**Background**

We build automated guided vehicles for warehouses and hospitals. Each vehicle is driven and steered by two powered wheels, and castors carry the rest. We need a wheel with its motor built into the hub, ready to clamp to our present chassis. We will buy 5,000 a year.

**Goals**

- Deliver 212 W from the 24 V battery: 5.8 N m continuously at 350 rpm in air of 40 °C, and 15 N m peak, in both directions.
- Carry 750 N per wheel, with shocks of three times that at floor joints, and a side load of 450 N either way at the floor when the vehicle pivots.
- Run 20,000 hours without lubrication.
- Let staff push a dead vehicle: no more than 20 N per unpowered wheel.
- Give access to the position sensor while the wheel is on the vehicle.
- Cost us no more than 180 euros, with leads and plugs.

**Constraints**

- Wheel diameter is 160 mm, set by the ride height.
- The wheel is held from one side, in a split clamp of 16 mm bore and 42 mm length. One jaw is flat, 14 mm from the opposite wall of the bore, and chamfered 1 mm at both ends.
- Turning parts stay 3 mm clear of the clamp. Nothing reaches more than 80 mm outward from the clamp's face.
- Mass is at most 4 kg.
- Protection is IP54.
- Our servo drive gives 15 A continuous and 35 A peak. It expects a 17-bit absolute position over RS485 at 2.5 Mbit/s, supplies 5 V for it, and reads a 10 kΩ temperature sensor.
- The drive's sockets take a round three-pole power plug of 13 mm and a round six-pole signal plug of 9 mm.

---

**What the floor does to a wheel held from one side**

The drive load is modest. 15 N m at a radius of 80 mm is a pull of 187 N. The floor sets the structure. A side load of 450 N at that radius makes 36 N m, and it reverses each time the vehicle pivots the other way. The wheel load acts 36.5 mm from where the clamp takes hold: 750 N gives 27 N m, and a shock of 2,250 N gives 82 N m.

**Direct drive, with the rotor outside**

A small motor with a 10:1 planetary gear would need only 0.58 N m and would save magnets and copper. It would also turn at 3,500 rpm, which is 4.2 billion turns in 20,000 hours on one filling of grease. Any drag in the motor would reach the floor ten times over when the vehicle is pushed. I drive the wheel directly.

The stator can stand outside or inside. Slots and yoke take 20 mm of radius. Put outside, in the 114 mm available, they leave a rotor of 74 mm. Torque goes with diameter squared, so the core would grow from 28 to 51 mm long. The rotor would also need a link round the stator to the tread. With the stator inside, the gap lies at 100 mm and the magnets sit in the drum that carries the tread.

**Getting 5.8 N m from 24 V**

The core is 100 mm across and 28 mm long. At rated torque the gap carries a shear of 5.8 / (2 × π × 0.05² × 0.028) = 13 kPa, which suits a motor without a fan.

I use 27 teeth and 30 poles. Each phase has three groups of three neighbouring teeth, spaced evenly, so the side pulls balance. The torque ripple at rest repeats 270 times a turn, which keeps it small for pushing.

I aim for about 510 rpm unloaded, to leave voltage for the load at 350. That asks for 13.9 V / (15 × 53.4 rad/s) = 17.3 mWb per phase. One tooth gives an estimated 0.23 mWb and the winding factor is 0.945, so about 80 turns are needed. Nine coils of nine turns give 81. The torque constant is then about 0.56 N m/A: some 11 A at rated torque including drag, and an estimated 31 A at peak with saturation.

Wire of 1.4 mm carries 11 A at 7 A/mm². A phase is 7 m long and about 0.11 Ω hot, so copper loss is 3 × 11² × 0.11 = 40 W. I estimate the winding at 120 °C in 40 °C air, against 130 °C for its insulation. That margin is thin, so a thermistor sits on the coil ends.

Field frequency at 350 rpm is only 87.5 Hz. Ordinary 0.5 mm electrical steel serves, in 56 sheets. Sheet of 0.35 mm would mean 80 stampings per core, which works against the price and gains little at this frequency.

**Thirty magnets 0.45 mm from the core**

The magnets are bought arcs, 3.5 mm thick, glued into a mild steel ring that returns their flux. A moulded comb at each end sets the pitch. Its fingers overlap bevels on the magnets, so one that loses its glue cannot lift into the gap.

The ring is pressed 0.08 mm into the aluminium shell. Aluminium grows about 10 millionths per kelvin more than steel, so the press is gone after some 70 K of warming. A straight knurl 8 mm long at the ring's outer end must then hold 15 / 0.057 = 263 N, to be tested hot.

**Two bearings, 36 mm apart**

Two 6003 bearings side by side behind the cover would leave the far end free. Their centres would be 10 mm apart, and 36 N m would load each with 3,600 N, above its static rating of about 3,250 N. I put a 6003 in the cover and a 6002 in the closed end, with the tread's middle between them. Wheel and side load together then give at most 1,333 N on the 6003 and 1,417 N on the 6002. A shock with side load puts 2,250 N on the 6002, against a static rating of about 2,850. Under the wheel load alone the 6002 carries 417 N, and (5,600 / 417)³ million turns is about 115,000 hours at 350 rpm.

The 6002 takes side load both ways between shoulders and circlips. A wave washer preloads the pair. Both bearings are sealed and greased for life.

**A 16 mm axle with a cable inside**

The cover turns all round the axle, so the cable must leave through the axle. The clamp fixes the outside at 16 mm. A bore of 8.8 mm passes the 7 mm cable and its ferrule, and leaves 1.6 mm of wall under the flat.

The weak section is the inner end of that flat, with a section modulus of about 300 mm³. A shock gives 82,000 / 300 = 274 MPa. The reversing side load gives ±120 MPa on a steady 91 MPa. This calls for quenched and tempered 42CrMo4 and a 1 mm radius at both ends of the flat. I estimate 0.6 to 0.7 of the fatigue limit, to be tested.

The phase wires leave by a window between hub and cover bearing, where a 21 mm collar gives back section. A set screw in the ferrule's waist takes cable pull, and the cover bearing shuts it in.

**Castings for 4 kg and 180 euros**

Shell, cover and stator carrier are die-cast in aluminium A380. At 5,000 a year the dies pay, and only seats, faces, holes, grooves and threads are cut. Shell and cover weigh about 0.55 kg together. In steel they would add 1.0 kg and take the wheel to 4.2 kg.

Casting asks for draft, 3 mm end walls and ribs instead of thick sections. The shell's cast lugs and ribs also key the tread, which is polyurethane rubber of 90 Shore A cast directly on the shell.

The carrier is lightly pressed on the axle, bonded and keyed. Its keyway corners are the tightest spot in the castings: I estimate 145 MPa at peak torque against a yield of 160. That is too close for an estimate, and it leaves out fatigue. Both must be worked out before release; if they fail, the hub becomes steel, at more cost and mass.

**A position sensor behind a cap**

A ring encoder round the axle would sit behind the cover, and reaching it would mean taking the wheel out of its clamp. The axle's inner end is free, so a 6 mm magnet in a cap on the closed end faces a sensor chip across 1.3 mm. The chip sits on our own board, which also serves the price.

Three screws free the cap, and the 32 mm board comes out through a 38 mm port. Holder, board and cap return to nearly the same electrical angle, so the stored zero survives a change of bearings. A new board must be taught its zero. The board's socket is rated for 105 °C, and I expect 80 to 95 °C there, to be measured along with the winding.

**Assembly against the magnets' pull**

1. Cast the tread, then fit ring, 6002, combs and magnets in the shell.
2. Stack, insulate, wind and varnish the core, and bond it on the carrier.
3. Fix the finished harness in the axle, press on the stator, crimp and test.
4. Bring the rotor on in a press. A guide pin in the axle's tip runs in the 6002 before the magnets reach the core.
5. Pass washer and cover over the plugs. The 13 mm plug clears the 16 mm shaft seal, and the power lead is 40 mm longer so that the plugs pass one after the other.
6. Fit circlip, holder, board and cap from the closed end, and store the zero.

**Check against the brief**

- 212 W, 5.8 N m at 350 rpm in 40 °C air: about 11 A of the drive's 15 A by calculation. Continuous duty isn't shown yet: the winding's 120 °C is an estimate, 10 K under its limit. A heat run must settle it; if it fails, the core must grow longer.
- 15 N m peak: about 31 A of the drive's 35 A; to be tested, once the carrier's keyway has been worked out.
- Wheel load, shocks and side load: bearings hold by calculation; axle fatigue and the castings to be tested.
- 20,000 hours: the bearings reach it under the wheel load alone. Under full side load the 6002 lasts only about 3,000 hours, so pivoting may take some 12% of the running time. The buyer has yet to give that share; if it is higher, the 6002 must grow. Grease and tread wear are to be tested.
- Push of 20 N: core drag is an estimated 2 N; seal friction, the tread's rolling resistance and ripple to be tested.
- Sensor access on the vehicle: met.
- Price: not costed. Castings, 0.5 mm sheet and our own sensor board serve it, but quotes must be added up before release.
- 160 mm diameter: met.
- Clamp: met; the flat is 42.5 mm long.
- Clearance of 3 mm: met, 5.5 mm at least.
- 80 mm outward: met, 71 mm at most.
- 4 kg: met on an estimate of 3.2 kg with leads.
- IP54: shaft seal, two O-rings and a silicone plug in the bore; to be tested.
- Drive signals, supply and plugs: plugs, supply and temperature sensor are met; the 17-bit reply needs the board's firmware, still to be written and tested.

design.py (build123d, millimetres) builds the pieces and their assembly, and ends with product, the parts list, where each made piece names the folder of its shop programs. Its other words: bodies: what moves as one, the first standing still; joins: how the copies of a body hold; joints: a tree, each at 0 in the pose drawn; flexible: thin and springy; cables: drawn only; order: each copy with the way it comes from, and how far; show: about six seconds of the product at work; stands: false if it is held, hung or bolted down; mounted: what a wall, door or bench holds; part_of: the larger machine; in_place: wound, tied or threaded where it sits; carries: the load of its use; yearly: how many are made in a year; spec: the ratings, loads, sizes and flows of such a product; drives: what moves each axis. Part 1 of 2:

FILE: design.py
"""Gearless servo hub motor for guided vehicles: 160 mm, 24 V, 212 W, 27 teeth, 30 poles."""

from math import atan2, copysign, cos, degrees, hypot, pi, radians, sin, tan

from build123d import *


# Names that end in _Z are heights above the closed end.
BODY_L = 65
WHEEL_TURN, STATOR_TURN = -78, -55  # where the first cover screw and the axle's flat point
LEAD_IN, EDGE, RING_LEAD = 0.5, 0.3, 1  # chamfers: at seats, at edges, and where the O-ring enters

# Tread
WHEEL_D, TREAD_W, TREAD_ROOT_W, TREAD_EDGE_R = 160, 40, 42, 3
TREAD_Z = 34  # middle of tread, magnets and core

# Cover
JOINT_Z = 55.5
COVER_D, RIM_T = 132, 5
DOME_D, DOME_FOOT_D, DOME_EDGE_R, DOME_ROOT_R = 109, 110, 1.5, 1.2
COVER_H = BODY_L - JOINT_Z
SCREWS, SCREW_PCD, SCREW_D, SCREW_L = 6, 122, 4, 12
SCREW_HOLE_D, RECESS_D, RECESS_DEPTH = 4.5, 8.4, 3.3
WALL, CAST_R, DRAFT = 3, 1.5, 3  # of the die castings
SPIGOT_L, SPIGOT_BORE, SPIGOT_PLAY = 5, 107, 0.03
CORD_D, GROOVE_W, GROOVE_DEPTH, GROOVE_LAND = 1.5, 2, 1.2, 1.5  # for an O-ring 112 x 1.5
COVER_RIBS, COVER_RIB_H = 12, (3.5, 1.8)  # height at the boss and at the wall
RIB_T, RIB_FLARE = 2, 0.4

# Bearings (bore, outside, width, outside of the inner ring) and shaft seal
BEARING_6003, UPPER_Z = (17, 35, 10, 22.8), 49
BEARING_6002, LOWER_Z = (15, 32, 9, 20.4), 13.5
SEAT_PRESS, JOURNAL_PLAY = 0.02, 0.012  # N7 seats with retaining compound, g6 journals
UPPER_BOSS_D, UPPER_RELIEF_D, UPPER_RELIEF, THROAT_D = 43, 31, 0.6, 19
LOWER_BOSS_D, BOSS_FOOT_D = 40, 45
CLIP_15, CLIP_17 = (14.3, 2.2, 3.6), (16.2, 2.3, 3.8)  # DIN 471: groove, width of the ring, height of the lugs
CLIP_T, CLIP_GROOVE_W, CLIP_LAND = 1, 1.1, 1.1
CLIP_32 = (33.7, 3.2, 5.4)  # DIN 472, over the 6002's outer ring
BORE_CLIP_T, BORE_GROOVE_W, BORE_LAND = 1.2, 1.3, 1.7
SEAL_D, SEAL_W, SEAL_LIP_D = 24, 4, 20  # DIN 3760 AS 16 x 24 x 4
WAVE_BORE, WAVE_D, WAVE_T, WAVE_GAP, WAVE_PRELOAD, WAVES = 17.4, 22, 0.3, 0.8, 0.6, 3  # 40 N on the bearings
UPPER_MOUTH, UPPER_SHOULDER = UPPER_Z - LEAD_IN - JOINT_Z, UPPER_Z + BEARING_6003[2] - JOINT_Z  # from the joint face
BORE_CLIP_Z = LOWER_Z + BEARING_6002[2]
LOWER_BOSS_Z = BORE_CLIP_Z + BORE_GROOVE_W + BORE_LAND

# Shell
END_D, DRUM_D, DRUM_Z, DRUM_DRAFT = 100, 122, 11, 1  # closed end and drum
FLANGE_D, FLANGE_T = 131, 4
DRUM_BORE, RING_SEAT_D, LEDGE_D = 115, 114, 111  # H7; the rotor ring passes the O-ring's face untouched
LUG_D, LUG_L, KEY_RIB_D, KEY_RIB_L = 8.4, 14, 5, 31  # screw lugs and ribs key the tread
KEY_RIB_TURNS = (20, 40)  # from each lug
THREAD_DEPTH, TAP_DRILL_D, TAP_DRILL_DEPTH = 12, 3.3, 14.5  # M4
SHELL_RIBS, SHELL_RIB_H = 12, (9, 3)
RIB_TURN = 15  # of the first rib in shell and cover
PORT_D, PORT_Z, SHOULDER_BORE = 38, 11, 28  # the encoder's room, open to the closed end
PAD_D, CAP_LUG_D, CAP_LUG_Z = 63, 7.5, 13
CAP_THREAD_DEPTH, CAP_DRILL_D, CAP_DRILL_DEPTH = 6.5, 2.5, 8  # M3

# Rotor
RING_BORE, RING_PRESS, RING_LIP_BORE, RING_LIP_T = 108.1, 0.08, 105, 1  # the lower spacer stands on the lip
RING_KNURL_L = 8  # a straight knurl at its outer end holds it when the shell is hot
POLES, MAGNET_L, MAGNET_T, MAGNET_ARC, MAGNET_BEVEL = 30, 28, 3.5, 10.8, 0.8
GLUE_LINE = 0.1  # kept by glass beads in the adhesive
SPACER_T, SPACER_BORE, SPACER_PLAY, SPACER_LEAD = 1.5, 101, 0.3, 1  # the play takes the gate's stub
FINGER_W, FINGER_H, FINGER_LAND, FINGER_TIP = 1, 5, 0.3, 1
MAGNET_R = RING_BORE / 2 - GLUE_LINE - MAGNET_T  # of the pole faces
MAGNET_Z = TREAD_Z - MAGNET_L / 2
RING_W, RING_Z = MAGNET_L + 2 * SPACER_T + RING_LIP_T, MAGNET_Z - SPACER_T - RING_LIP_T

# Stator core and winding
TEETH, CORE_D, CORE_BORE, SHEET_T, SHEETS = 27, 100, 60, 0.5, 56
TOOTH_W, SLOT_OPENING, SLOT_R = 4.8, 2.2, 0.6
SLOT_FLOOR, SLOT_SHOULDER, SLOT_NECK = 34.6, 47.9, 48.9  # from the axis
TAB_W, TAB_H, TAB_PLAY = 4, 1.2, 0.15  # keys the core to the carrier
PEGS, PEG_PCD, PEG_HOLE_D, PEG_D, PEG_L = 3, 66.4, 1.7, 1.5, 2
INSULATOR_T, INSULATOR_BORE, FENCE_T, FENCE_H, LIP_W = 1, 63.6, 1.2, 4.2, 7
LINER_T, LINER_R, LINER_LEG = 0.25, 0.5, 12.8
WIRE_D, TURNS, TURN_PITCH, FIRST_TURN = 1.4, 9, 1.45, 35.5
PHASES, GROUP_TEETH, CROSS_RISE, LEAD_RISE = 3, 3, 1, 1.5
LINK_BEND, LINK_ARC = 4.7, 80  # the wire's way over the coil ends, from three teeth to the next three
STACK_H = SHEETS * SHEET_T
CORE_Z = TREAD_Z - STACK_H / 2
TOOTH_PITCH = 360 / TEETH
COIL_L = STACK_H + 2 * INSULATOR_T
COIL_R = TOOTH_W / 2 + LINER_T + WIRE_D / 2
COIL_TOP_Z = TREAD_Z + COIL_L / 2 + hypot(COIL_R, TURN_PITCH / 2) + WIRE_D / 2
GROUPS = TEETH // GROUP_TEETH

# Carrier
HUB_Z, HUB_L, HUB_D, HUB_BORE, HUB_PRESS = 25.5, 13.5, 32, 17, 0.015  # a light press, with retaining compound
CARRIER_RIM_BORE, CARRIER_PLAY, STEP_D, STEP_T = 53, 0.04, 63, 4
SPOKES, SPOKE_H, VENT_D, VENT_PCD = 8, 8, 6, 40.5
KEY_W, KEY_L, KEY_DEPTH, KEY_HUB_DEPTH, KEYWAY_R = 5, 12, 3, 2.3, 0.5  # DIN 6885 A 5 x 5 x 12
WEB_Z, KEY_Z = HUB_Z + HUB_L, HUB_Z + HUB_L / 2

# Axle
AXLE_D, AXLE_OUT, TIP_CHAMFER = 16, 51, 1  # h7, for the split clamp of the chassis
FLAT_DEPTH, FLAT_FROM, FLAT_TO = 2, 5.5, 48  # above the cover
FLAT_ROOT_R = 1  # at both ends of the flat: the axle bends most at the lower one
CABLE_BORE = 8.8
COLLAR_D, CORE_WAY_D = 21, 8.3  # the cable's ferrule stands on the step down to the way for its cores
LEAD_BORE = 6.2  # H7: takes the encoder's cores, and the nose of the guide pin that leads the rotor on
WINDOW_W, WINDOW_H, WINDOW_R, WINDOW_Z = 8.2, 7.4, 2.2, 43.4  # way out for the wires
TIP_SCREW_D, TIP_SCREW_L, TIP_SCREW_PCD, TIP_SCREW_TURNS = 2, 5, 10.2, (90, 255)  # the holder fits one way only
TIP_SLOT_W, TIP_SLOT_DEPTH, TIP_SLOT_Y = 2.5, 0.8, 0.8  # across the tip and off its centre; it clocks the holder
TIP_THREAD_DEPTH, TIP_DRILL_D, TIP_DRILL_DEPTH = 4, 1.6, 5.2  # M2
AXLE_Z, TIP_Z = LOWER_Z - CLIP_GROOVE_W - CLIP_LAND, BODY_L + AXLE_OUT
COLLAR_Z, BORE_FOOT_Z = UPPER_Z - WAVE_GAP, WINDOW_Z - WINDOW_H / 2 - LEAD_IN

# Encoder
CAP_D, CAP_T, CAP_H, CAP_FLOOR, CAP_PLAY = 57, 2.8, 3.3, 1, 0.2  # flush with the closed end
CAP_DISH_D, CAP_DISH_Z = 35, 2.5  # clears the socket
CAP_SCREWS, CAP_SCREW_D, CAP_SCREW_L, CAP_SCREW_PCD = 3, 3, 8, 48  # a third of a turn is five pole pairs
CAP_HOLE_D, CAP_HEAD_D, CAP_HEAD_SUNK = 3.4, 6.72, 0.1  # ISO 10642
CAP_GROOVE_D = 42  # for an O-ring 39 x 1.5
DISC_D, DISC_H, DISC_PLAY = 6, 2.5, 0.05
BOARD_D, BOARD_T, BOARD_Z = 32, 1, 6.9  # its back lies at BOARD_Z
NOTCH_X, NOTCH_W, NOTCH_R = -12, 7, 1  # the lead comes round to the board's face here
BOARD_SCREW_PCD, BOARD_HOLE_D, BOARD_SCREW_L = 20.4, 2.2, 5
BOARD_PEGS, BOARD_PEG_D, BOARD_PEG_HOLE_D = [(11, -1.5), (-8, -7.5)], 1.4, 1.5  # seen on its face; they fit one way only
HOLDER_D, HOLDER_T, HOLDER_LIP_D, HOLDER_LIP_H, HOLDER_PLAY = 26, 2, 17.6, 0.9, 0.1
POST_D, POST_HOLE_D, REST_D, HOLDER_SLOT = 4.8, 1.7, 2.6, (10.4, 4.6)  # the slot passes the plug
CHANNEL_W, CHANNEL_DEPTH = 5.6, 0.6  # leads the cores out behind the board
SOCKET, SOCKET_X, POLE_PITCH = (6.1, 9.8, 2), -7, 1.5  # Molex Pico-Lock, 4 poles: depth, width, height
PLUG_NOSE, PLUG_GRIP, PLUG_BARB = (4.6, 7.8, 1.4), 1.2, 0.3
CHIP = (5, 4.4, 1.1)  # TSSOP-16
HOLDER_Z = AXLE_Z - HOLDER_T  # the face that its screws bear on

# Cable
CABLE_D, POWER_LEAD_D, SIGNAL_LEAD_D = 7, 5.4, 4
SLEEVE_D, SLEEVE_NECK_D, SLEEVE_BOW = 8.6, 7.8, 0.7
# x, z and lean from upright of the cable's centre line; the sleeve covers the first three
ROUTE = [(2, 135, 8), (5.2, 150, 17), (12.5, 163.5, 40), (30, 175, 73), (48, 177.5, 90), (84, 170, 109), (112, 157, 119)]
DROP = [(165, 112, 145), (190, 48, 172)]
PLUG_X, PLUG_Y, PLUG_SPREAD = 192, 45, 11
POWER_PLUG, SIGNAL_PLUG = (13, 36), (9, 28)  # diameter, length: both pass the shaft seal
PLUG_STAGGER = 40  # the power lead is longer, so that the plugs pass one after the other
JACKET_Z, POTTING_L, POTTING_SUNK, BRAID_T = 52, 12, 1, 0.6
FERRULE_D, FERRULE_L, WAIST_D, WAIST_L, CRIMP_BITE = 8.7, 9, 7.7, 2.4, 0.25  # crimped on the jacket's end
SET_SCREW_D, SET_SCREW_L = 3, 4  # its tip stands in the ferrule's waist, and the cover's bearing shuts it in
SET_SCREW_Z = JACKET_Z + FERRULE_L / 2
PHASE_D, SIGNAL_CORE_D = 2.2, 0.7
GUARD_T, GUARD_L = 0.4, 7  # sleeve that lines the window
SPLICE_D, SPLICE_L, STAR, STAR_R = 4.6, 22, (6, 9, 3), 41.5  # a butt splice of 15 in its sleeve
PHASE_BEND = 7.5
# For U, V and W: y in the window, then the way over the carrier's web to the splice as (straight, radius, angle)
PHASE_WAYS = [(2.2, [(1.6, 7, 185), (14.5, 7, 73)]), (-2.2, [(3.2, 8, -177)]), (0, [(3, 10.2, 185)])]
TAIL_WAYS = [(31, 50, (255, 280), 60), (27, 85, (280, 315), 55), (28.5, -70, (95, 70), -55)]  # radius, lean out, angles passed, lean in
PROBE_D, PROBE_L, PROBE_R = 2.4, 6, 37
LEAD_BEND, LEAD_BOW = 2.1, 2.3  # the bow gives the encoder's plug its stroke

UP = (Align.CENTER, Align.CENTER, Align.MIN)
DOWN = (Align.CENTER, Align.CENTER, Align.MAX)


def slope(length, angle=DRAFT):
    return length * tan(radians(angle))


def turned(x, y, angle):
    a = radians(angle)
    return x * cos(a) - y * sin(a), x * sin(a) + y * cos(a)


TIP_SCREWS = [turned(TIP_SCREW_PCD / 2, 0, angle) for angle in TIP_SCREW_TURNS]


def outline(corners, plane=Plane.XZ):
    """A sketch through corners (u, v) or (u, v, radius)."""
    with BuildSketch() as sketch:
        with BuildLine():
            Polyline([c[:2] for c in corners], close=True)
        make_face()
        for u, v, radius in (c for c in corners if len(c) == 3):
            fillet(sketch.vertices().sort_by_distance((u, v, 0))[0], radius)
    return plane * sketch.sketch


def make_rib(r0, r1, foot, heights):
    """A drafted radial rib with a flared root and a round crest; negative heights hang it from its foot."""
    sections = []
    for r, height in zip((r0, r1), heights):
        way, half = (1 if height > 0 else -1), RIB_T / 2 + slope(abs(height))
        side = [(half + 2 * RIB_FLARE, foot - way * RIB_FLARE), (half, foot + way * RIB_FLARE, 1), (RIB_T / 2, foot + height, 0.6)]
        sections.append(outline(side + [(-c[0], *c[1:]) for c in reversed(side)], Plane.YZ.offset(r)))
    with BuildPart() as rib:
        loft(sections, ruled=True)
    return rib.part


def blind_thread(d, depth, drill_d, drill_depth):
    """A tapped hole from z = 0 down, with its countersink and the drill's point."""
    mouth, point = d / 16, slope(drill_d / 2, 20)
    with BuildPart() as hole:
        revolve(outline([(0, 0), (d / 2 + mouth, 0), (d / 2, -mouth), (d / 2, -depth), (drill_d / 2, -depth),
                         (drill_d / 2, -drill_depth), (0, -drill_depth - point)]), Axis.Z)
    return hole.part


def drum_r(z):
    return DRUM_D / 2 + slope(z - DRUM_Z, DRUM_DRAFT)


# The turning link


def shell_outside():
    """Drum, flange, screw lugs and ribs: what the tread is cast on."""
    under = JOINT_Z - FLANGE_T
    with BuildPart() as outside:
        revolve(outline([(0, 0), (END_D / 2, 0, 6), (DRUM_D / 2, DRUM_Z, 4), (drum_r(under), under, 1),
                         (FLANGE_D / 2, under), (FLANGE_D / 2, JOINT_Z), (0, JOINT_Z)]), Axis.Z)
        for d, length, angles in ((LUG_D, LUG_L, (0,)), (KEY_RIB_D, KEY_RIB_L, KEY_RIB_TURNS)):
            with BuildPart(mode=Mode.PRIVATE) as lug:
                Cone(d / 2 - slope(length, DRUM_DRAFT), d / 2, length, align=DOWN)
                fillet(lug.edges().sort_by(Axis.Z)[0], 1)
            for angle in angles:
                with Locations((0, 0, under)), PolarLocations(SCREW_PCD / 2, SCREWS, angle):
                    add(lug.part, rotation=(0, 0, 180))
    return outside.part


def make_shell():
    """Die-cast cup: drum, ribbed closed end, the boss of the inner bearing and the seat of the encoder cap."""
    seat, bore, boss = (BEARING_6002[1] - SEAT_PRESS) / 2, DRUM_BORE / 2, LOWER_BOSS_D / 2
    corner, ledge_foot = END_D / 2 - slope(WALL, 22.5), LEDGE_D / 2 - slope(RING_Z - DRUM_Z)
    pad, groove, ring_top = CAP_T + WALL, CAP_T + GROOVE_DEPTH, RING_Z + RING_W
    clip, clip_top = CLIP_32[0] / 2, BORE_CLIP_Z + BORE_GROOVE_W
    foot, neck = BOSS_FOOT_D / 2, LOWER_Z + (BOSS_FOOT_D - LOWER_BOSS_D) / 2
    with BuildPart() as lug:
        Cone(CAP_LUG_D / 2 + slope(CAP_LUG_Z - WALL), CAP_LUG_D / 2, CAP_LUG_Z - WALL, align=UP)
        fillet(lug.edges().sort_by(Axis.Z)[-1], 1)
    with BuildPart() as room:
        revolve(outline([
            (0, LOWER_Z), (seat, LOWER_Z), (seat, BORE_CLIP_Z), (clip, BORE_CLIP_Z), (clip, clip_top), (seat, clip_top),
            (seat, LOWER_BOSS_Z - LEAD_IN), (seat + LEAD_IN, LOWER_BOSS_Z), (boss - slope(LOWER_BOSS_Z - neck, 2), LOWER_BOSS_Z, 0.8),
            (boss, neck, CAST_R), (foot - slope(LOWER_Z - pad, 2), LOWER_Z, CAST_R), (foot, pad, CAST_R), (PAD_D / 2 - 1, pad, 3), (PAD_D / 2 + 2, WALL, 3),
            (corner, WALL, 3), (ledge_foot, WALL + ledge_foot - corner, 3), (LEDGE_D / 2, RING_Z),
            (RING_SEAT_D / 2, RING_Z), (RING_SEAT_D / 2, ring_top), (bore, ring_top + RING_LEAD),
            (bore, JOINT_Z - RING_LEAD), (bore + slope(RING_LEAD, 20), JOINT_Z), (0, JOINT_Z)]), Axis.Z)
        rib = make_rib(boss - 2, bore - 1, WALL, SHELL_RIB_H)
        with PolarLocations(0, SHELL_RIBS, RIB_TURN):
            add(rib, mode=Mode.SUBTRACT)
        with Locations((0, 0, WALL)), PolarLocations(CAP_SCREW_PCD / 2, CAP_SCREWS, RIB_TURN):
            add(lug.part, rotation=(0, 0, 180), mode=Mode.SUBTRACT)
    outside, thread = shell_outside(), blind_thread(SCREW_D, THREAD_DEPTH, TAP_DRILL_D, TAP_DRILL_DEPTH)
    cap_thread = blind_thread(CAP_SCREW_D, CAP_THREAD_DEPTH, CAP_DRILL_D, CAP_DRILL_DEPTH)
    with BuildPart() as shell:
        add(outside)
        add(room.part, mode=Mode.SUBTRACT)
        revolve(outline([(0, 0), (CAP_D / 2 + EDGE, 0), (CAP_D / 2, EDGE), (CAP_D / 2, CAP_T), (CAP_GROOVE_D / 2, CAP_T), (CAP_GROOVE_D / 2, groove),
                         (PORT_D / 2, groove), (PORT_D / 2, PORT_Z), (SHOULDER_BORE / 2, PORT_Z), (SHOULDER_BORE / 2, LOWER_Z), (0, LOWER_Z)]),
                Axis.Z, mode=Mode.SUBTRACT)
        with Locations((0, 0, JOINT_Z)), PolarLocations(SCREW_PCD / 2, SCREWS):
            add(thread, mode=Mode.SUBTRACT)
        with Locations((0, 0, CAP_T)), PolarLocations(CAP_SCREW_PCD / 2, CAP_SCREWS, RIB_TURN):
            add(cap_thread, rotation=(180, 0, 0), mode=Mode.SUBTRACT)
    return shell.part


def tread_section():
    """Flat running face with rounded edges; the sides thicken a little toward the hub."""
    r, root, hub = WHEEL_D / 2, TREAD_ROOT_W / 2, DRUM_BORE / 2
    side = [(hub, root), (COVER_D / 2, root), (r, TREAD_W / 2, TREAD_EDGE_R)]
    return outline(side + [(c[0], -c[1], *c[2:]) for c in reversed(side)])


def make_tread():
    core = shell_outside()
    with BuildPart() as tread:
        revolve(tread_section(), Axis.Z)
        with Locations((0, 0, -TREAD_Z)):
            add(core, mode=Mode.SUBTRACT)
    return tread.part


def make_cover():
    """Die-cast cover with spigot, O-ring groove, bearing boss and seal seat; z = 0 is the joint face."""
    rim, spigot, seat = COVER_D / 2, (DRUM_BORE - SPIGOT_PLAY) / 2, (BEARING_6003[1] - SEAT_PRESS) / 2
    groove, ceiling, boss = DRUM_BORE / 2 - GROOVE_DEPTH, COVER_H - WALL, UPPER_BOSS_D / 2
    relief, seal_floor = UPPER_SHOULDER + UPPER_RELIEF, COVER_H - SEAL_W
    rib = make_rib(boss - 2, DOME_D / 2 - 1.5, ceiling, [-h for h in COVER_RIB_H])
    with BuildPart() as cover:
        revolve(outline([
            (SEAL_D / 2 + LEAD_IN, COVER_H), (DOME_D / 2, COVER_H, DOME_EDGE_R), (DOME_FOOT_D / 2, RIM_T, DOME_ROOT_R),
            (rim - EDGE, RIM_T), (rim, RIM_T - EDGE), (rim, 0), (spigot, 0),
            (spigot, -GROOVE_LAND), (groove, -GROOVE_LAND), (groove, -GROOVE_LAND - GROOVE_W), (spigot, -GROOVE_LAND - GROOVE_W),
            (spigot, LEAD_IN - SPIGOT_L), (spigot - LEAD_IN, -SPIGOT_L), (SPIGOT_BORE / 2, -SPIGOT_L),
            (DOME_D / 2 - WALL + 0.5, ceiling, 2), (boss, ceiling, CAST_R), (boss - slope(ceiling - UPPER_MOUTH), UPPER_MOUTH),
            (seat + LEAD_IN, UPPER_MOUTH), (seat, UPPER_MOUTH + LEAD_IN), (seat, UPPER_SHOULDER),
            (UPPER_RELIEF_D / 2, UPPER_SHOULDER), (UPPER_RELIEF_D / 2, relief), (THROAT_D / 2, relief),
            (THROAT_D / 2, seal_floor), (SEAL_D / 2, seal_floor), (SEAL_D / 2, COVER_H - LEAD_IN)]), Axis.Z)
        with PolarLocations(0, COVER_RIBS, RIB_TURN):
            add(rib)
        with Locations((0, 0, RIM_T)), PolarLocations(SCREW_PCD / 2, SCREWS):
            CounterBoreHole(SCREW_HOLE_D / 2, RECESS_D / 2, RECESS_DEPTH, RIM_T)
    return cover.part


def make_rotor_ring():
    """Carries the magnets and returns their flux."""
    with BuildPart() as ring:
        Cylinder((RING_SEAT_D + RING_PRESS) / 2, RING_W, align=UP)
        with Locations((0, 0, RING_W)):
            CounterBoreHole(RING_LIP_BORE / 2, RING_BORE / 2, RING_W - RING_LIP_T, RING_W)
        rims = ring.edges().filter_by(GeomType.CIRCLE).group_by(Axis.Z)
        chamfer([*rims[-1], rims[0].sort_by(SortBy.RADIUS)[-1]], LEAD_IN)
    return ring.part


def make_magnet():
    """Arc segment about the z axis, magnetised through its thickness; the spacers' fingers hold it by its two bevels."""
    with BuildPart() as magnet:
        with BuildSketch(Plane.XZ.rotated((0, 0, -MAGNET_ARC / 2))):
            with Locations((MAGNET_R + MAGNET_T / 2, MAGNET_L / 2)):
                Rectangle(MAGNET_T, MAGNET_L)
        revolve(axis=Axis.Z, revolution_arc=MAGNET_ARC)
        chamfer(magnet.edges().filter_by(Axis.Z).sort_by(Axis.X)[:2], MAGNET_BEVEL)
        chamfer(magnet.edges().filter_by(Axis.Z).sort_by(Axis.X)[-2:], EDGE)
    return magnet.part


def finger_section(z, less):
    """A stem between two magnets, and a dovetail over their bevels."""
    face, back, neck = SPACER_BORE / 2 + 0.05, RING_BORE / 2 - EDGE, MAGNET_R + MAGNET_BEVEL - 0.05
    stem, land, lean = FINGER_W / 2 - less, face + FINGER_LAND, slope(z, 0.5)
    side = [(face + lean, stem + neck - land), (land, stem + neck - land), (neck, stem), (back - less, stem)]
    return outline(side + [(x, -y) for x, y in reversed(side)], Plane.XY.offset(z))


def make_magnet_spacer():
    """A comb that sets the pole pitch; z = 0 lies on the magnets' ends, and its cone leads the core in past them."""
    bore, outside, shank = SPACER_BORE / 2, (RING_BORE - SPACER_PLAY) / 2, FINGER_H - FINGER_TIP
    with BuildPart() as finger:
        loft([finger_section(0, 0), finger_section(shank, slope(shank, 0.6)), finger_section(FINGER_H, slope(FINGER_TIP, 10))], ruled=True)
    with BuildPart() as spacer:
        revolve(outline([(bore, 0), (outside, 0), (outside, EDGE - SPACER_T), (outside - EDGE, -SPACER_T),
                         (bore + slope(SPACER_LEAD, 40), -SPACER_T), (bore, SPACER_LEAD - SPACER_T)]), Axis.Z)
        with PolarLocations(0, POLES, 180 / POLES):
            add(finger.part)
    return spacer.part


def make_encoder_cap():
    """Carries the encoder's magnet and shuts the port; z = 0 is its outer face."""
    r, boss, pocket = (CAP_D - CAP_PLAY) / 2, PORT_D / 2, (DISC_D + DISC_PLAY) / 2
    with BuildPart() as cap:
        revolve(outline([(0, 0), (r - EDGE, 0), (r, EDGE), (r, CAP_T - LEAD_IN), (r - LEAD_IN, CAP_T), (boss, CAP_T), (boss, CAP_H),
                         (CAP_DISH_D / 2, CAP_H), (CAP_DISH_D / 2, CAP_DISH_Z), (pocket + EDGE, CAP_DISH_Z), (pocket, CAP_DISH_Z - EDGE),
                         (pocket, CAP_FLOOR), (0, CAP_FLOOR)]), Axis.Z)
        with Locations(Plane.XY.rotated((180, 0, 0))), PolarLocations(CAP_SCREW_PCD / 2, CAP_SCREWS):
            CounterSinkHole(CAP_HOLE_D / 2, CAP_HEAD_D / 2 + CAP_HEAD_SUNK, CAP_H, 90)
    return cap.part


# The standing link


def clip_groove(r, clip, z):
    """Corners of a circlip's groove that ends at z."""
    return [(r, z - CLIP_GROOVE_W), (clip[0] / 2, z - CLIP_GROOVE_W), (clip[0] / 2, z), (r, z)]


def make_axle():
    """Hollow axle; z = 0 is its inner tip, and flat, set screw, window and keyway face +x."""
    lower, upper = (BEARING_6002[0] - JOURNAL_PLAY) / 2, (BEARING_6003[0] - JOURNAL_PLAY) / 2
    seat, collar, r, bore = HUB_BORE / 2, COLLAR_D / 2, AXLE_D / 2, LEAD_BORE / 2
    shoulder, journal_end = LOWER_Z + BEARING_6002[2], UPPER_Z + BEARING_6003[2]
    section = [
        (bore + LEAD_IN, AXLE_Z), (lower - EDGE, AXLE_Z), (lower, AXLE_Z + EDGE), *clip_groove(lower, CLIP_15, LOWER_Z), (lower, shoulder),
        (seat - EDGE, shoulder), (seat, shoulder + EDGE), *clip_groove(seat, CLIP_17, HUB_Z),
        (seat, WEB_Z), (collar, WEB_Z), (collar, COLLAR_Z), (upper, COLLAR_Z),
        (upper, journal_end), (r, journal_end + LEAD_IN), (r, TIP_Z - TIP_CHAMFER), (r - TIP_CHAMFER, TIP_Z),
        (CABLE_BORE / 2 + EDGE, TIP_Z), (CABLE_BORE / 2, TIP_Z - EDGE), (CABLE_BORE / 2, JACKET_Z), (CORE_WAY_D / 2, JACKET_Z),
        (CORE_WAY_D / 2, BORE_FOOT_Z), (bore, BORE_FOOT_Z - slope(CORE_WAY_D / 2 - bore, 20)), (bore, AXLE_Z + LEAD_IN)]
    thread = blind_thread(TIP_SCREW_D, TIP_THREAD_DEPTH, TIP_DRILL_D, TIP_DRILL_DEPTH)
    with BuildPart() as axle:
        revolve(outline([(x, z - AXLE_Z) for x, z in section]), Axis.Z)
        with BuildSketch(Plane.XZ):
            with Locations((r - FLAT_DEPTH, BODY_L + FLAT_FROM - AXLE_Z)):
                RectangleRounded(r, FLAT_TO - FLAT_FROM, FLAT_ROOT_R, align=(Align.MIN, Align.MIN))
        extrude(amount=r, both=True, mode=Mode.SUBTRACT)
        with BuildSketch(Plane.YZ):
            with Locations((0, WINDOW_Z - AXLE_Z)):
                RectangleRounded(WINDOW_W, WINDOW_H, WINDOW_R)
        extrude(amount=collar, mode=Mode.SUBTRACT)
        with BuildSketch(Plane.YZ.offset(seat - KEY_DEPTH)):
            with Locations((0, KEY_Z - AXLE_Z)):
                SlotOverall(KEY_L, KEY_W, rotation=90)
        extrude(amount=KEY_DEPTH, mode=Mode.SUBTRACT)
        with Locations(Plane.YZ.offset(upper)), Locations((0, SET_SCREW_Z - AXLE_Z)):
            CounterSinkHole(SET_SCREW_D / 2, SET_SCREW_D / 2 + EDGE, upper, 90)
        with Locations(*TIP_SCREWS):
            add(thread, rotation=(180, 0, 0), mode=Mode.SUBTRACT)
        with Locations((0, TIP_SLOT_Y)):
            Box(AXLE_D, TIP_SLOT_W, TIP_SLOT_DEPTH, align=UP, mode=Mode.SUBTRACT)
    return axle.part


def make_carrier():
    """Die-cast spoked wheel between axle and core; z = 0 is the step that the core lies on."""
    bore, hub, inside = (HUB_BORE - HUB_PRESS) / 2, HUB_D / 2, CARRIER_RIM_BORE / 2
    rim, foot, top = (CORE_BORE - CARRIER_PLAY) / 2, HUB_Z - CORE_Z, WEB_Z - CORE_Z
    under = top - WALL
    spoke = make_rib(hub - 2, inside + 1.5, under, (-SPOKE_H, -SPOKE_H))
    with BuildPart() as carrier:
        revolve(outline([
            (bore + EDGE, foot), (hub - slope(under - foot), foot), (hub, under, CAST_R), (inside, under, CAST_R),
            (inside + slope(under + STEP_T, 2), -STEP_T), (STEP_D / 2, -STEP_T), (STEP_D / 2, 0), (rim, 0),
            (rim, STACK_H - LEAD_IN), (rim - LEAD_IN, STACK_H), (inside + slope(STACK_H - top), STACK_H), (inside, top, CAST_R),
            (bore + LEAD_IN, top), (bore, top - LEAD_IN), (bore, foot + EDGE)]), Axis.Z)
        with PolarLocations(0, SPOKES):
            add(spoke)
        with Locations((0, 0, top)), PolarLocations(VENT_PCD / 2, SPOKES, 180 / SPOKES):
            Cone(VENT_D / 2 - slope(WALL, 5), VENT_D / 2, WALL, align=DOWN, mode=Mode.SUBTRACT)
        with BuildSketch(Plane.XY.offset(foot)):
            RectangleRounded(HUB_BORE / 2 + KEY_HUB_DEPTH, KEY_W, KEYWAY_R, align=(Align.MIN, Align.CENTER))
        extrude(amount=HUB_L, mode=Mode.SUBTRACT)
        with Locations((TAB_H + TAB_PLAY - CORE_BORE / 2, 0, -STEP_T)):
            Box(TAB_W, TAB_W + TAB_PLAY, STACK_H + STEP_T, align=(Align.MAX, Align.CENTER, Align.MIN), mode=Mode.SUBTRACT)
    return carrier.part


def flank(x):
    """Half the width of a slot, x from the axis."""
    half = radians(TOOTH_PITCH / 2)
    return (x * sin(half) - TOOTH_W / 2) / cos(half)


def slot_corners():
    """One slot along +x: flat floor, flanks of parallel teeth, and the opening between their tips."""
    side = [(SLOT_FLOOR, flank(SLOT_FLOOR), SLOT_R), (SLOT_SHOULDER, flank(SLOT_SHOULDER), SLOT_R),
            (SLOT_NECK, SLOT_OPENING / 2, EDGE), (CORE_D / 2 + 1, SLOT_OPENING / 2)]
    return side + [(c[0], -c[1], *c[2:]) for c in reversed(side)]


def make_lamination():
    """A tooth lies on +x, the key tab on -x."""
    slot = outline(slot_corners(), Plane.XY)
    with BuildPart() as sheet:
        with BuildSketch():
            Circle(CORE_D / 2)
            Circle(CORE_BORE / 2, mode=Mode.SUBTRACT)
            with Locations((-CORE_BORE / 2, 0)):
                RectangleRounded(2 * TAB_H, TAB_W, EDGE)
            with PolarLocations(0, TEETH, TOOTH_PITCH / 2):
                add(slot, mode=Mode.SUBTRACT)
            with PolarLocations(PEG_PCD / 2, PEGS):
                Circle(PEG_HOLE_D / 2, mode=Mode.SUBTRACT)
        extrude(amount=SHEET_T)
    return sheet.part


def make_insulator():
    """Lies on the core at z = 0; an arch on each tooth carries the wire between a fence and a lip."""
    fence, arch, spring = SLOT_FLOOR - 0.1, TOOTH_W / 2, INSULATOR_T + LINER_T
    with BuildPart() as tooth:
        with BuildSketch(Plane.YZ.offset(fence - FENCE_T / 2)):
            with BuildLine():
                Polyline((-arch, spring), (-arch, 0), (arch, 0), (arch, spring))
                ThreePointArc((arch, spring), (0, spring + arch), (-arch, spring))
            make_face()
        extrude(amount=SLOT_SHOULDER - fence + FENCE_T)
        with BuildSketch():
            with Locations((SLOT_SHOULDER + FENCE_T / 2, 0)):
                Rectangle(FENCE_T, LIP_W)
        extrude(amount=FENCE_H, taper=1)
        hollow = arch - FENCE_T
        extrude(outline([(-hollow, 0), (hollow, 0), (hollow - 0.1, spring + hollow, 1), (0.1 - hollow, spring + hollow, 1)],
                        Plane.YZ.offset(fence + 0.5)), SLOT_SHOULDER - fence - 1, dir=(1, 0, 0), mode=Mode.SUBTRACT)
    with BuildPart() as insulator:
        lean = slope(FENCE_H, 1)
        revolve(outline([(INSULATOR_BORE / 2, 0), (fence, 0), (fence - lean, FENCE_H), (fence - FENCE_T + lean, FENCE_H),
                         (fence - FENCE_T, INSULATOR_T, EDGE), (INSULATOR_BORE / 2, INSULATOR_T)]), Axis.Z)
        with PolarLocations(0, TEETH):
            add(tooth.part)
        with PolarLocations(PEG_PCD / 2, PEGS):
            Cone(PEG_D / 2 - slope(PEG_L), PEG_D / 2, PEG_L, align=DOWN)
    return insulator.part


def make_slot_liner():
    """Film folded to a U; z = 0 is its lower end, x = 0 the slot's floor."""
    floor, (leg_x, leg_y) = flank(SLOT_FLOOR), turned(LINER_LEG, 0, TOOTH_PITCH / 2)
    in_x, in_y = turned(0, -LINER_T, TOOTH_PITCH / 2)
    inner = flank(SLOT_FLOOR + LINER_T) - LINER_T / cos(radians(TOOTH_PITCH / 2))
    side = [(0, floor, LINER_R + LINER_T), (leg_x, floor + leg_y), (leg_x + in_x, floor + leg_y + in_y), (LINER_T, inner, LINER_R)]
    with BuildPart() as liner:
        extrude(outline(side + [(c[0], -c[1], *c[2:]) for c in reversed(side)], Plane.XY), COIL_L, dir=(0, 0, 1))
    return liner.part


def coil_runs():
    """The straight runs of one wire through the slots, as (x, y, z from, z to): it winds outward on the first tooth,
    inward and the other way round on the second, and outward again on the third."""
    runs, end = [], COIL_L / 2
    for tooth in range(GROUP_TEETH):
        way = -1 if tooth % 2 else 1
        for k, turn in enumerate(range(TURNS)[::way]):
            x = FIRST_TURN + turn * TURN_PITCH
            enters = end + (k == 0) * (CROSS_RISE if tooth else LEAD_RISE)
            leaves = end + (k == TURNS - 1) * (CROSS_RISE if tooth < GROUP_TEETH - 1 else LEAD_RISE)
            runs.append((*turned(x, -way * COIL_R, tooth * TOOTH_PITCH), enters, -end))
            runs.append((*turned(x, way * COIL_R, tooth * TOOTH_PITCH), -end, leaves))
    return runs


def phase_arcs():
    """The wire of one phase, as the ends of its straight runs and bends: (point, heading there, reached by a bend).
    It winds three neighbouring teeth, crosses the coil ends to the next three a third of a turn on, and so again."""
    runs, way = coil_runs(), []
    (x0, y0, *_), (x1, y1, _, z) = runs[0], runs[-1]
    x2, y2 = turned(x0, y0, 360 / PHASES)
    chord = degrees(atan2(y2 - y1, x2 - x1))
    out, back = (Vector(*turned(1, 0, chord + side * LINK_ARC / 2)) for side in (-1, 1))
    for k, (x, y, z0, z1) in enumerate(runs):
        heading = Vector(0, 0, copysign(1, z1 - z0))
        way += [(Vector(x, y, z0), heading, True), (Vector(x, y, z1), heading, False)]
    link = [(Vector(x1, y1, z + LINK_BEND) + out * LINK_BEND, out, True), (Vector(x2, y2, z + LINK_BEND) - back * LINK_BEND, back, True)]
    thirds = [k * 360 / PHASES for k in range(GROUPS // PHASES)]
    return [(point.rotate(Axis.Z, a), heading.rotate(Axis.Z, a), bent) for a in thirds for point, heading, bent in way + link][:-len(link)]


def make_coil_group():
    """The nine coils of one phase, nine turns each, from one unbroken length of enamelled wire; z = 0 is the middle of the core."""
    way = phase_arcs()
    with BuildPart() as coil:
        path = [Edge.make_tangent_arc(start, heading, end) if bent else Edge.make_line(start, end)
                for (start, heading, _), (end, _, bent) in zip(way, way[1:])]
        with BuildSketch(Plane(way[0][0], z_dir=(0, 0, 1))):
            Circle(WIRE_D / 2)
        sweep(path=Wire(path))
    return coil.part


def make_encoder_holder():
    """Its lip centres it on the axle's tip and its tongue clocks it there; z = 0 is the back of the board."""
    under, top = HOLDER_Z - BOARD_Z, AXLE_Z - BOARD_Z
    r, lip, pilot = HOLDER_D / 2, HOLDER_LIP_D / 2, (BEARING_6002[0] + HOLDER_PLAY) / 2
    with BuildPart() as holder:
        revolve(outline([(0, under), (r, under), (r, top), (lip, top, 0.4), (lip, top + HOLDER_LIP_H), (pilot, top + HOLDER_LIP_H),
                         (pilot, top), (0, top)]), Axis.Z)
        with Locations((0, TIP_SLOT_Y, top)):
            Box(pilot + lip, TIP_SLOT_W - HOLDER_PLAY, TIP_SLOT_DEPTH - HOLDER_PLAY, align=UP)
        with PolarLocations(BOARD_SCREW_PCD / 2, 2, 90):
            Cone(POST_D / 2 - slope(under, 1), POST_D / 2, under, align=UP)
            Cylinder(POST_HOLE_D / 2, top, align=UP, mode=Mode.SUBTRACT)
        with Locations(*[(x, -y) for x, y in BOARD_PEGS]):
            Cone(REST_D / 2 - slope(under, 1), REST_D / 2, under, align=UP)
            Cone(BOARD_PEG_D / 2 - 0.1, BOARD_PEG_D / 2, BOARD_T, align=DOWN)
        fillet([e for e in holder.edges().filter_by(GeomType.CIRCLE) if abs(e.center().Z - under) < 0.01 and e.radius < POST_D], EDGE)
        with Locations(*TIP_SCREWS):
            Cylinder(BOARD_HOLE_D / 2, top, align=UP, mode=Mode.SUBTRACT)
        with BuildSketch(Plane.XY.offset(under)):
            RectangleRounded(*HOLDER_SLOT, 1)
        extrude(amount=HOLDER_T + TIP_SLOT_DEPTH, taper=-1, mode=Mode.SUBTRACT)
        with Locations((0, 0, under)):
            Box(r, CHANNEL_W, CHANNEL_DEPTH, align=(Align.MAX, Align.CENTER, Align.MIN), mode=Mode.SUBTRACT)
    return holder.part


def make_encoder_board():
    """Sensor, circuit and socket all lie on top; it is fitted upside down, so that they face the port."""
    with BuildPart() as board:
        with BuildSketch():
            Circle(BOARD_D / 2)
            with Locations((NOTCH_X, 0)):
                RectangleRounded(BOARD_D / 2, NOTCH_W, NOTCH_R, align=(Align.MAX, Align.CENTER), mode=Mode.SUBTRACT)
            with PolarLocations(BOARD_SCREW_PCD / 2, 2, 90):
                Circle(BOARD_HOLE_D / 2, mode=Mode.SUBTRACT)
            with Locations(*BOARD_PEGS):
                Circle(BOARD_PEG_HOLE_D / 2, mode=Mode.SUBTRACT)
        extrude(amount=BOARD_T)
    return board.part


# Bought parts


def make_inner_ring(bearing):
    bore, _, width, outside = bearing
    with BuildPart() as ring:
        Cylinder(outside / 2, width, align=UP)
        Hole(bore / 2)
        chamfer(ring.edges().filter_by(GeomType.CIRCLE).sort_by(SortBy.RADIUS)[:2], EDGE)
    return ring.part


def make_outer_ring(bearing):
    """With its balls and its two sunk seals."""
    _, outside, width, inner = bearing
    r, land, lip = outside / 2, outside / 2 - 2.2, inner / 2 + 0.25
    with BuildPart() as ring:
        revolve(outline([(lip, EDGE), (land, EDGE), (land, 0), (r - EDGE, 0), (r, EDGE), (r, width - EDGE), (r - EDGE, width),
                         (land, width), (land, width - EDGE), (lip, width - EDGE)]), Axis.Z)
    return ring.part


def make_shaft_seal():
    """Rubber-covered case, sealing lip and dust lip; the lip is drawn into the axle."""
    r, shaft, lip, face = SEAL_D / 2 + 0.1, AXLE_D / 2, SEAL_LIP_D / 2, SEAL_W - 0.3
    with BuildPart() as seal:
        revolve(outline([(r - 1, 0), (r - 0.3, 0), (r, 0.5), (r, face - 0.3), (r - 0.3, face), (lip + 1.1, face), (lip + 0.8, face - 0.4),
                         (lip + 0.3, face - 0.4), (lip - 0.3, SEAL_W), (shaft, SEAL_W), (shaft, face - 0.2), (shaft + 0.6, 2.5),
                         (shaft - 0.2, 1.2), (shaft + 0.4, 0.5), (shaft + 1.3, 0.5), (shaft + 1.5, 2.4), (r - 1, 2.4)]), Axis.Z)
    return seal.part


def make_o_ring(mean_d):
    with BuildPart() as ring:
        Torus(mean_d / 2, CORD_D / 2)
    return ring.part


def make_wave_washer():
    """Its crests are drawn into collar and bearing by the preload; z = 0 is its middle."""
    swing, steps = (WAVE_GAP + WAVE_PRELOAD - WAVE_T) / 2, 12 * WAVES
    rims = [Edge.make_spline([Vector(*turned(d / 2, 0, 360 * k / steps), swing * cos(2 * pi * WAVES * k / steps) - WAVE_T / 2)
                              for k in range(steps)], periodic=True) for d in (WAVE_BORE, WAVE_D)]
    with BuildPart() as washer:
        add(Solid.extrude(Face.make_surface_from_curves(*rims), (0, 0, WAVE_T)))
    return washer.part


def make_key():
    with BuildPart() as key:
        with BuildSketch(Plane.YZ):
            SlotOverall(KEY_L, KEY_W, rotation=90)
        extrude(amount=KEY_W)
        chamfer(key.faces().filter_by(Axis.X).edges(), 0.25)
    return key.part


def make_circlip(size):
    r, width, lug = size[0] / 2, *size[1:]
    with BuildPart() as clip:
        with BuildSketch():
            with Locations((0.5, 0)):
                Circle(r + width - 0.5)
            with Locations((-r - lug / 2 + 0.4, 0)):
                RectangleRounded(lug + 0.8, 8, 1.5)
            Circle(r, mode=Mode.SUBTRACT)
            with Locations((-r - lug / 2, 0)):
                Rectangle(2 * lug, 1.2, mode=Mode.SUBTRACT)
                with GridLocations(0, 4.4, 1, 2):
                    Circle(0.85, mode=Mode.SUBTRACT)
        extrude(amount=CLIP_T)
    return clip.part


def make_bore_circlip():
    r, width, lug = CLIP_32[0] / 2, *CLIP_32[1:]
    with BuildPart() as clip:
        with BuildSketch():
            Circle(r)
            with Locations((-0.7, 0)):
                Circle(r - width + 0.7, mode=Mode.SUBTRACT)
            with Locations((lug / 2 - r, 0)), GridLocations(0, 11, 1, 2):
                RectangleRounded(lug, 5, 1.5)
            Circle(r, mode=Mode.INTERSECT)
            with Locations((lug / 2 - r, 0)):
                Rectangle(2 * lug, 6, mode=Mode.SUBTRACT)
            with Locations((lug / 2 + 0.5 - r, 0)), GridLocations(0, 11, 1, 2):
                Circle(1.25, mode=Mode.SUBTRACT)
        extrude(amount=BORE_CLIP_T)
    return clip.part


def make_set_screw():
    """Flat point and hexagon socket; z = 0 is its top."""
    r = SET_SCREW_D / 2
    with BuildPart() as screw:
        revolve(outline([(0, 0), (r, 0), (r, 0.35 - SET_SCREW_L), (r - 0.35, -SET_SCREW_L), (0, -SET_SCREW_L)]), Axis.Z)
        with BuildSketch():
            RegularPolygon(0.75, 6, major_radius=False)
        extrude(amount=-1.5, mode=Mode.SUBTRACT)
    return screw.part


def make_ferrule():
    """A brass sleeve as crimped: its waist bites into the jacket."""
    r, waist, bore, middle = FERRULE_D / 2, WAIST_D / 2, CABLE_D / 2, FERRULE_L / 2
    low, high, ramp = middle - WAIST_L / 2, middle + WAIST_L / 2, r - waist
    with BuildPart() as ferrule:
        revolve(outline([(bore, 0), (r, 0), (r, low - ramp), (waist, low), (waist, high), (r, high + ramp), (r, FERRULE_L), (bore, FERRULE_L),
                         (bore, high + ramp), (bore - CRIMP_BITE, high), (bore - CRIMP_BITE, low), (bore, low - ramp)]), Axis.Z)
    return ferrule.part


def make_cap_screw():
    """Countersunk head with a hexagon socket; z = 0 is the top of the head."""
    r, head = CAP_SCREW_D / 2, CAP_HEAD_D / 2
    with BuildPart() as screw:
        revolve(outline([(0, 0), (head, 0), (r, r - head), (r, EDGE - CAP_SCREW_L), (r - EDGE, -CAP_SCREW_L), (0, -CAP_SCREW_L)]), Axis.Z)
        with BuildSketch():
            RegularPolygon(1, 6, major_radius=False)
        extrude(amount=-1.3, mode=Mode.SUBTRACT)
    return screw.part


def make_pan_screw(d, length, head_d, head_h):
    """Pan head with a cross recess; the shank points to -z."""
    with BuildPart() as screw:
        with BuildSketch(Plane.XZ):
            with BuildLine():
                Polyline((0, head_h), (0, -length), (0.38 * d, -length), (d / 2, 0.12 * d - length), (d / 2, 0),
                         (head_d / 2, 0), (head_d / 2, 0.45 * head_h))
                TangentArc((0, head_h), (0.3 * head_d, 0.93 * head_h), tangent=(1, 0))
                RadiusArc((0.3 * head_d, 0.93 * head_h), (head_d / 2, 0.45 * head_h), 0.3 * head_d)
            make_face()
        revolve(axis=Axis.Z)
        wing = [(-0.55 * d, head_h), (0.55 * d, head_h), (0.15 * d, 0.3 * head_h), (-0.15 * d, 0.3 * head_h)]
        for plane in (Plane.XZ, Plane.YZ):
            extrude(outline(wing, plane), d / 8, both=True, mode=Mode.SUBTRACT)
    return screw.part


def make_encoder_magnet():
    with BuildPart() as disc:
        Cylinder(DISC_D / 2, DISC_H, align=UP)
        chamfer(disc.edges().filter_by(GeomType.CIRCLE), 0.2)
    return disc.part


def make_angle_sensor():
    with BuildPart() as chip:
        Box(*CHIP, align=UP)
        with GridLocations(0.65, CHIP[1] + 1, 8, 2):
            Box(0.25, 1, 0.3, align=UP)
    return chip.part


def make_encoder_socket():
    """Its mouth lies at x = 0 and opens toward -x; z = 0 is the middle of its height. The plug's locks catch in its side windows."""
    with BuildPart() as socket:
        Box(*SOCKET, align=(Align.MIN, Align.CENTER, Align.CENTER))
        Box(*PLUG_NOSE, align=(Align.MIN, Align.CENTER, Align.CENTER), mode=Mode.SUBTRACT)
        with Locations((1, 0)):
            Box(1.5, SOCKET[1], PLUG_NOSE[2], align=(Align.MIN, Align.CENTER, Align.CENTER), mode=Mode.SUBTRACT)
    return socket.part


def make_encoder_plug():
    """Nose along +x, with a barbed lock arm on each side."""
    length, width, high = PLUG_NOSE
    half = width / 2
    side = [(-PLUG_GRIP, half), (1, half), (1, half + PLUG_BARB), (1.4, half + PLUG_BARB), (2.4, half), (length - EDGE, half), (length, half - EDGE)]
    with BuildPart() as plug:
        extrude(outline(side + [(x, -y) for x, y in reversed(side)], Plane.XY), high / 2, both=True)
        with Locations((-PLUG_GRIP, 0)), GridLocations(0, width - 1.3, 1, 2):
            Box(length + 0.4, 0.5, high, align=(Align.MIN, Align.CENTER, Align.CENTER), mode=Mode.SUBTRACT)
    return plug.part


def make_capsule(d, length):
    """A sleeved crimp or a sensor bead, along +x."""
    with BuildPart() as capsule:
        with BuildSketch(Plane.YZ):
            Circle(d / 2)
        extrude(amount=length)
        fillet(capsule.edges().filter_by(GeomType.CIRCLE), d / 6)
    return capsule.part


def make_star_splice():
    """A flat crimp in its sleeve; the three wires enter side by side, along +y."""
    with BuildPart() as splice:
        Box(*STAR)
        fillet(splice.edges(), 0.8)
    return splice.part


def make_tube(outside, bore, length):
    with BuildPart() as tube:
        Cylinder(outside / 2, length, align=UP)
        Hole(bore / 2)
    return tube.part


def make_window_sleeve():
    """Keeps the wires off the edges of the axle's window; along +x."""
    with BuildPart() as sleeve:
        with BuildSketch(Plane.YZ):
            RectangleRounded(WINDOW_W, WINDOW_H, WINDOW_R)
            offset(amount=-GUARD_T, mode=Mode.SUBTRACT)
        extrude(amount=GUARD_L)
    return sleeve.part


def lean(angle):
    return [sin(radians(angle)), 0, cos(radians(angle))]

def make_outer_sleeve():
    """Shrunk over the jacket's end, it steps down and flattens where the cable divides into two leads."""
    x0, z0, _ = ROUTE[0]
    foot, step, mouth = (Plane((x - x0, 0, z - z0), x_dir=(0, 1, 0), z_dir=lean(a)) for x, z, a in ROUTE[:3])
    bend = Plane((step.origin + mouth.origin) / 2, x_dir=(0, 1, 0), z_dir=step.z_dir + mouth.z_dir)
    bend.origin += bend.y_dir * SLEEVE_BOW
    cuff, pair = foot.offset(1.5), POWER_LEAD_D + SIGNAL_LEAD_D
    with BuildPart() as sleeve:
        for mode, sections in (  # plane, width, thickness
            (Mode.ADD, [(foot, SLEEVE_NECK_D, SLEEVE_NECK_D), (cuff, SLEEVE_D, SLEEVE_D)]),
            (Mode.ADD, [(cuff, SLEEVE_D, SLEEVE_D), (step, pair + 1.6, SLEEVE_D)]),
            (Mode.ADD, [(step, pair + 1, SLEEVE_NECK_D), (bend, pair + 1.4, SLEEVE_NECK_D), (mouth, pair + 1.6, SLEEVE_NECK_D)]),
            (Mode.SUBTRACT, [(foot, CABLE_D, CABLE_D), (step, pair + 0.2, CABLE_D)]),
            (Mode.SUBTRACT, [(step, pair + 0.2, CABLE_D), (bend, pair + 0.4, CABLE_D), (mouth, pair + 0.6, CABLE_D - 0.4)]),
        ):
            for plane, wide, thick in sections:
                with BuildSketch(plane):
                    Ellipse(wide / 2, thick / 2)
            loft(mode=mode)
    return sleeve.part


def make_round_plug(size, lead_d, poles, pin_d):
    """Moulded on its lead, which enters at the origin, along +y; a flat on its nose keys it."""
    r, length = size[0] / 2, size[1]
    tail, nose = length / 4, length * 3 / 4
    with BuildPart() as plug:
        revolve(outline([(0, 0), (lead_d / 2 + 0.6, 0), (r, tail), (r, nose), (r - 1, nose), (r - 1, length - LEAD_IN),
                         (r - 1 - LEAD_IN, length), (0, length)], Plane.XY), Axis.Y)
        with Locations((0, nose, r - 1.5)):
            Box(r * 2, length, r, align=(Align.CENTER, Align.MIN, Align.MIN), mode=Mode.SUBTRACT)
        with BuildSketch(Plane.XZ.offset(-length)):
            with PolarLocations(r * 0.45, poles, 180 / poles + 90):
                Circle(pin_d / 2)
        extrude(amount=tail, mode=Mode.SUBTRACT)
    return plug.part


# Places


def on_wheel(x, y, z, turn=0, flip=0):
    return Rot(0, 0, WHEEL_TURN + turn) * Location((x, y, z), (flip, 0, 0))


def on_stator(x, y, z, turn=0, flip=0):
    return Rot(0, 0, STATOR_TURN + turn) * Location((x, y, z), (flip, 0, 0))


GROUP_TURNS = [(g - 1) * GROUP_TEETH * TOOTH_PITCH for g in range(GROUPS)]  # phases U, V, W, U, V, W, U, V, W
STAR_TURN = GROUP_TURNS[0] + 2 * TOOTH_PITCH
SPLICE_Z, STAR_Z, PROBE_Z = WEB_Z + SPLICE_D / 2, COIL_TOP_Z + STAR[2] / 2, COIL_TOP_Z + PROBE_D / 2
MOUTH_X, SOCKET_Z = SOCKET_X - SOCKET[0] / 2, BOARD_Z - BOARD_T - SOCKET[2] / 2
POTTING_Z, BRAID_Z = TIP_Z - POTTING_SUNK - POTTING_L, JACKET_Z + FERRULE_L
POWER_PLUG_AT = (PLUG_X + PLUG_SPREAD, PLUG_Y + PLUG_STAGGER, POWER_PLUG[0] / 2)
SIGNAL_PLUG_AT = (PLUG_X - PLUG_SPREAD, PLUG_Y, SIGNAL_PLUG[0] / 2)
PHASE_X = 0.2  # of the phase cores in the axle


def phase_way(phase):
    """(x, y, heading) along a phase core, from the window round the carrier's dish to its splice."""
    y, steps = PHASE_WAYS[phase]
    way = [(PHASE_X + PHASE_BEND, y, 0)]
    for straight, radius, angle in steps:
        quarter = 2 * radius * sin(radians(abs(angle) / 8))
        for length, turn in [(straight, 0), *[(quarter, angle / 4)] * 4]:
            x, y, heading = way[-1]
            dx, dy = turned(length, 0, heading + turn / 2)
            way.append((x + dx, y + dy, heading + turn))
    return way


SPLICES = [phase_way(phase)[-1] for phase in range(PHASES)]

if __name__ == "__main__":
    magnet, spacer, lamination, insulator = make_magnet(), make_magnet_spacer(), make_lamination(), make_insulator()
    liner, coil_group, splice = make_slot_liner(), make_coil_group(), make_capsule(SPLICE_D, SPLICE_L)
    cover_screw = make_pan_screw(SCREW_D, SCREW_L, 8, 3.1)
    holder_screw = make_pan_screw(TIP_SCREW_D, TIP_SCREW_L, 4, 1.6)
    board_screw, cap_screw = make_pan_screw(2, BOARD_SCREW_L, 3.6, 1.5), make_cap_screw()
    assembly = Compound(children=[
        on_stator(0, 0, AXLE_Z) * make_axle(),  # Axle-1
        on_stator(0, 0, CORE_Z) * make_carrier(),  # Carrier-1
        on_stator(HUB_BORE / 2 - KEY_DEPTH, 0, KEY_Z) * make_key(),  # Key-1
        on_stator(0, 0, HUB_Z - CLIP_T) * make_circlip(CLIP_17),  # Circlip-1
        on_stator(0, 0, LOWER_Z - CLIP_T) * make_circlip(CLIP_15),  # Bearing circlip-1
        *[on_stator(0, 0, CORE_Z + k * SHEET_T) * lamination for k in range(SHEETS)],  # Lamination
        on_stator(0, 0, CORE_Z + STACK_H) * insulator,  # End insulator-1
        on_stator(0, 0, CORE_Z, flip=180) * insulator,  # End insulator-2
        *[on_stator(SLOT_FLOOR, 0, TREAD_Z - COIL_L / 2, (k + 0.5) * TOOTH_PITCH) * liner for k in range(TEETH)],  # Slot liner
        *[on_stator(0, 0, TREAD_Z, turn) * coil_group for turn in GROUP_TURNS[:PHASES]],  # Coil group
        *[on_stator(x, y, SPLICE_Z) * Rot(0, 0, heading) * splice for x, y, heading in SPLICES],  # Phase splice
        on_stator(STAR_R, 0, STAR_Z, STAR_TURN) * make_star_splice(),  # Star splice-1
        on_stator(PROBE_R, 0, PROBE_Z) * make_capsule(PROBE_D, PROBE_L),  # Thermistor-1
        on_stator(0, 0, LOWER_Z) * make_inner_ring(BEARING_6002),  # Shell bearing inner ring-1
        on_stator(0, 0, UPPER_Z) * make_inner_ring(BEARING_6003),  # Cover bearing inner ring-1
        on_stator(0, 0, COLLAR_Z + WAVE_GAP / 2) * make_wave_washer(),  # Wave washer-1
        on_stator(0, 0, BOARD_Z) * make_encoder_holder(),  # Encoder holder-1
        *[on_stator(x, y, HOLDER_Z, flip=180) * holder_screw for x, y in TIP_SCREWS],  # Holder screw
        on_stator(0, 0, BOARD_Z, flip=180) * make_encoder_board(),  # Encoder board-1
        *[on_stator(BOARD_SCREW_PCD / 2, 0, BOARD_Z - BOARD_T, turn, 180) * board_screw for turn in (90, 270)],  # Board screw
        on_stator(0, 0, BOARD_Z - BOARD_T, flip=180) * make_angle_sensor(),  # Angle sensor-1
        on_stator(MOUTH_X, 0, SOCKET_Z) * make_encoder_socket(),  # Encoder socket-1
        on_stator(MOUTH_X, 0, SOCKET_Z) * make_encoder_plug(),  # Encoder plug-1
        on_stator(0, 0, JACKET_Z) * make_ferrule(),  # Cable ferrule-1
        on_stator(WAIST_D / 2 + SET_SCREW_L, 0, SET_SCREW_Z) * Rot(0, 90, 0) * make_set_screw(),  # Set screw-1
        on_stator(0, 0, BRAID_Z) * make_tube(CABLE_BORE - 0.1, CABLE_BORE - 2 * BRAID_T, POTTING_Z - BRAID_Z),  # Inner sleeve-1
        on_stator(CORE_WAY_D / 2, 0, WINDOW_Z) * make_window_sleeve(),  # Window sleeve-1
        on_stator(0, 0, POTTING_Z) * make_tube(CABLE_BORE, CABLE_D, POTTING_L),  # Cable seal-1
        Location((ROUTE[0][0], 0, ROUTE[0][1])) * make_outer_sleeve(),  # Outer sleeve-1
        Location(POWER_PLUG_AT) * make_round_plug(POWER_PLUG, POWER_LEAD_D, 3, 2.5),  # Power plug-1
        Location(SIGNAL_PLUG_AT) * make_round_plug(SIGNAL_PLUG, SIGNAL_LEAD_D, 6, 0.8),  # Signal plug-1
        on_wheel(0, 0, 0) * make_shell(),  # Shell-1
        on_wheel(0, 0, TREAD_Z) * make_tread(),  # Tread-1
        on_wheel(0, 0, RING_Z) * make_rotor_ring(),  # Rotor ring-1
        on_wheel(0, 0, MAGNET_Z) * spacer,  # Magnet spacer-1
        on_wheel(0, 0, MAGNET_Z + MAGNET_L, flip=180) * spacer,  # Magnet spacer-2
        *[on_wheel(0, 0, MAGNET_Z, k * 360 / POLES) * magnet for k in range(0, POLES, 2)],  # North magnet
        *[on_wheel(0, 0, MAGNET_Z, k * 360 / POLES) * magnet for k in range(1, POLES, 2)],  # South magnet
        on_wheel(0, 0, 0, RIB_TURN) * make_encoder_cap(),  # Encoder cap-1
        on_wheel(0, 0, CAP_FLOOR) * make_encoder_magnet(),  # Encoder magnet-1
        on_wheel(0, 0, CAP_T + GROOVE_DEPTH / 2) * make_o_ring(CAP_GROOVE_D - CORD_D),  # Cap O-ring-1
        *[on_wheel(CAP_SCREW_PCD / 2, 0, CAP_HEAD_SUNK, RIB_TURN + k * 360 / CAP_SCREWS, 180) * cap_screw for k in range(CAP_SCREWS)],  # Cap screw
        on_wheel(0, 0, LOWER_Z) * make_outer_ring(BEARING_6002),  # Shell bearing outer ring-1
        on_wheel(0, 0, BORE_CLIP_Z) * make_bore_circlip(),  # Bore circlip-1
        on_wheel(0, 0, UPPER_Z) * make_outer_ring(BEARING_6003),  # Cover bearing outer ring-1
        on_wheel(0, 0, JOINT_Z) * make_cover(),  # Cover-1
        on_wheel(0, 0, JOINT_Z - GROOVE_LAND - GROOVE_W / 2) * make_o_ring(DRUM_BORE - GROOVE_DEPTH),  # O-ring-1
        on_wheel(0, 0, BODY_L - SEAL_W) * make_shaft_seal(),  # Shaft seal-1
        *[on_wheel(SCREW_PCD / 2, 0, JOINT_Z + RIM_T - RECESS_DEPTH, k * 360 / SCREWS) * cover_screw for k in range(SCREWS)],  # Cover screw
    ])


def copies(name, count):
    return [f"{name}-{k + 1}" for k in range(count)]


def wire(d, finish, points):
    """A lead inside the motor: points are (x, y, z, direction), with x toward the axle's window."""
    return {"d": d, "finish": finish, "through": [
        ["stator", [*turned(x, y, STATOR_TURN), z], [*turned(*way[:2], STATOR_TURN), way[2]]] for x, y, z, way in points]}


def level(heading):
    return (*turned(1, 0, heading), 0)


RISES, FALLS = (0, 0, 1), (0, 0, -1)
LEAD_Z = TREAD_Z + COIL_L / 2 + LEAD_RISE
LINK_Z = LEAD_Z + LINK_BEND
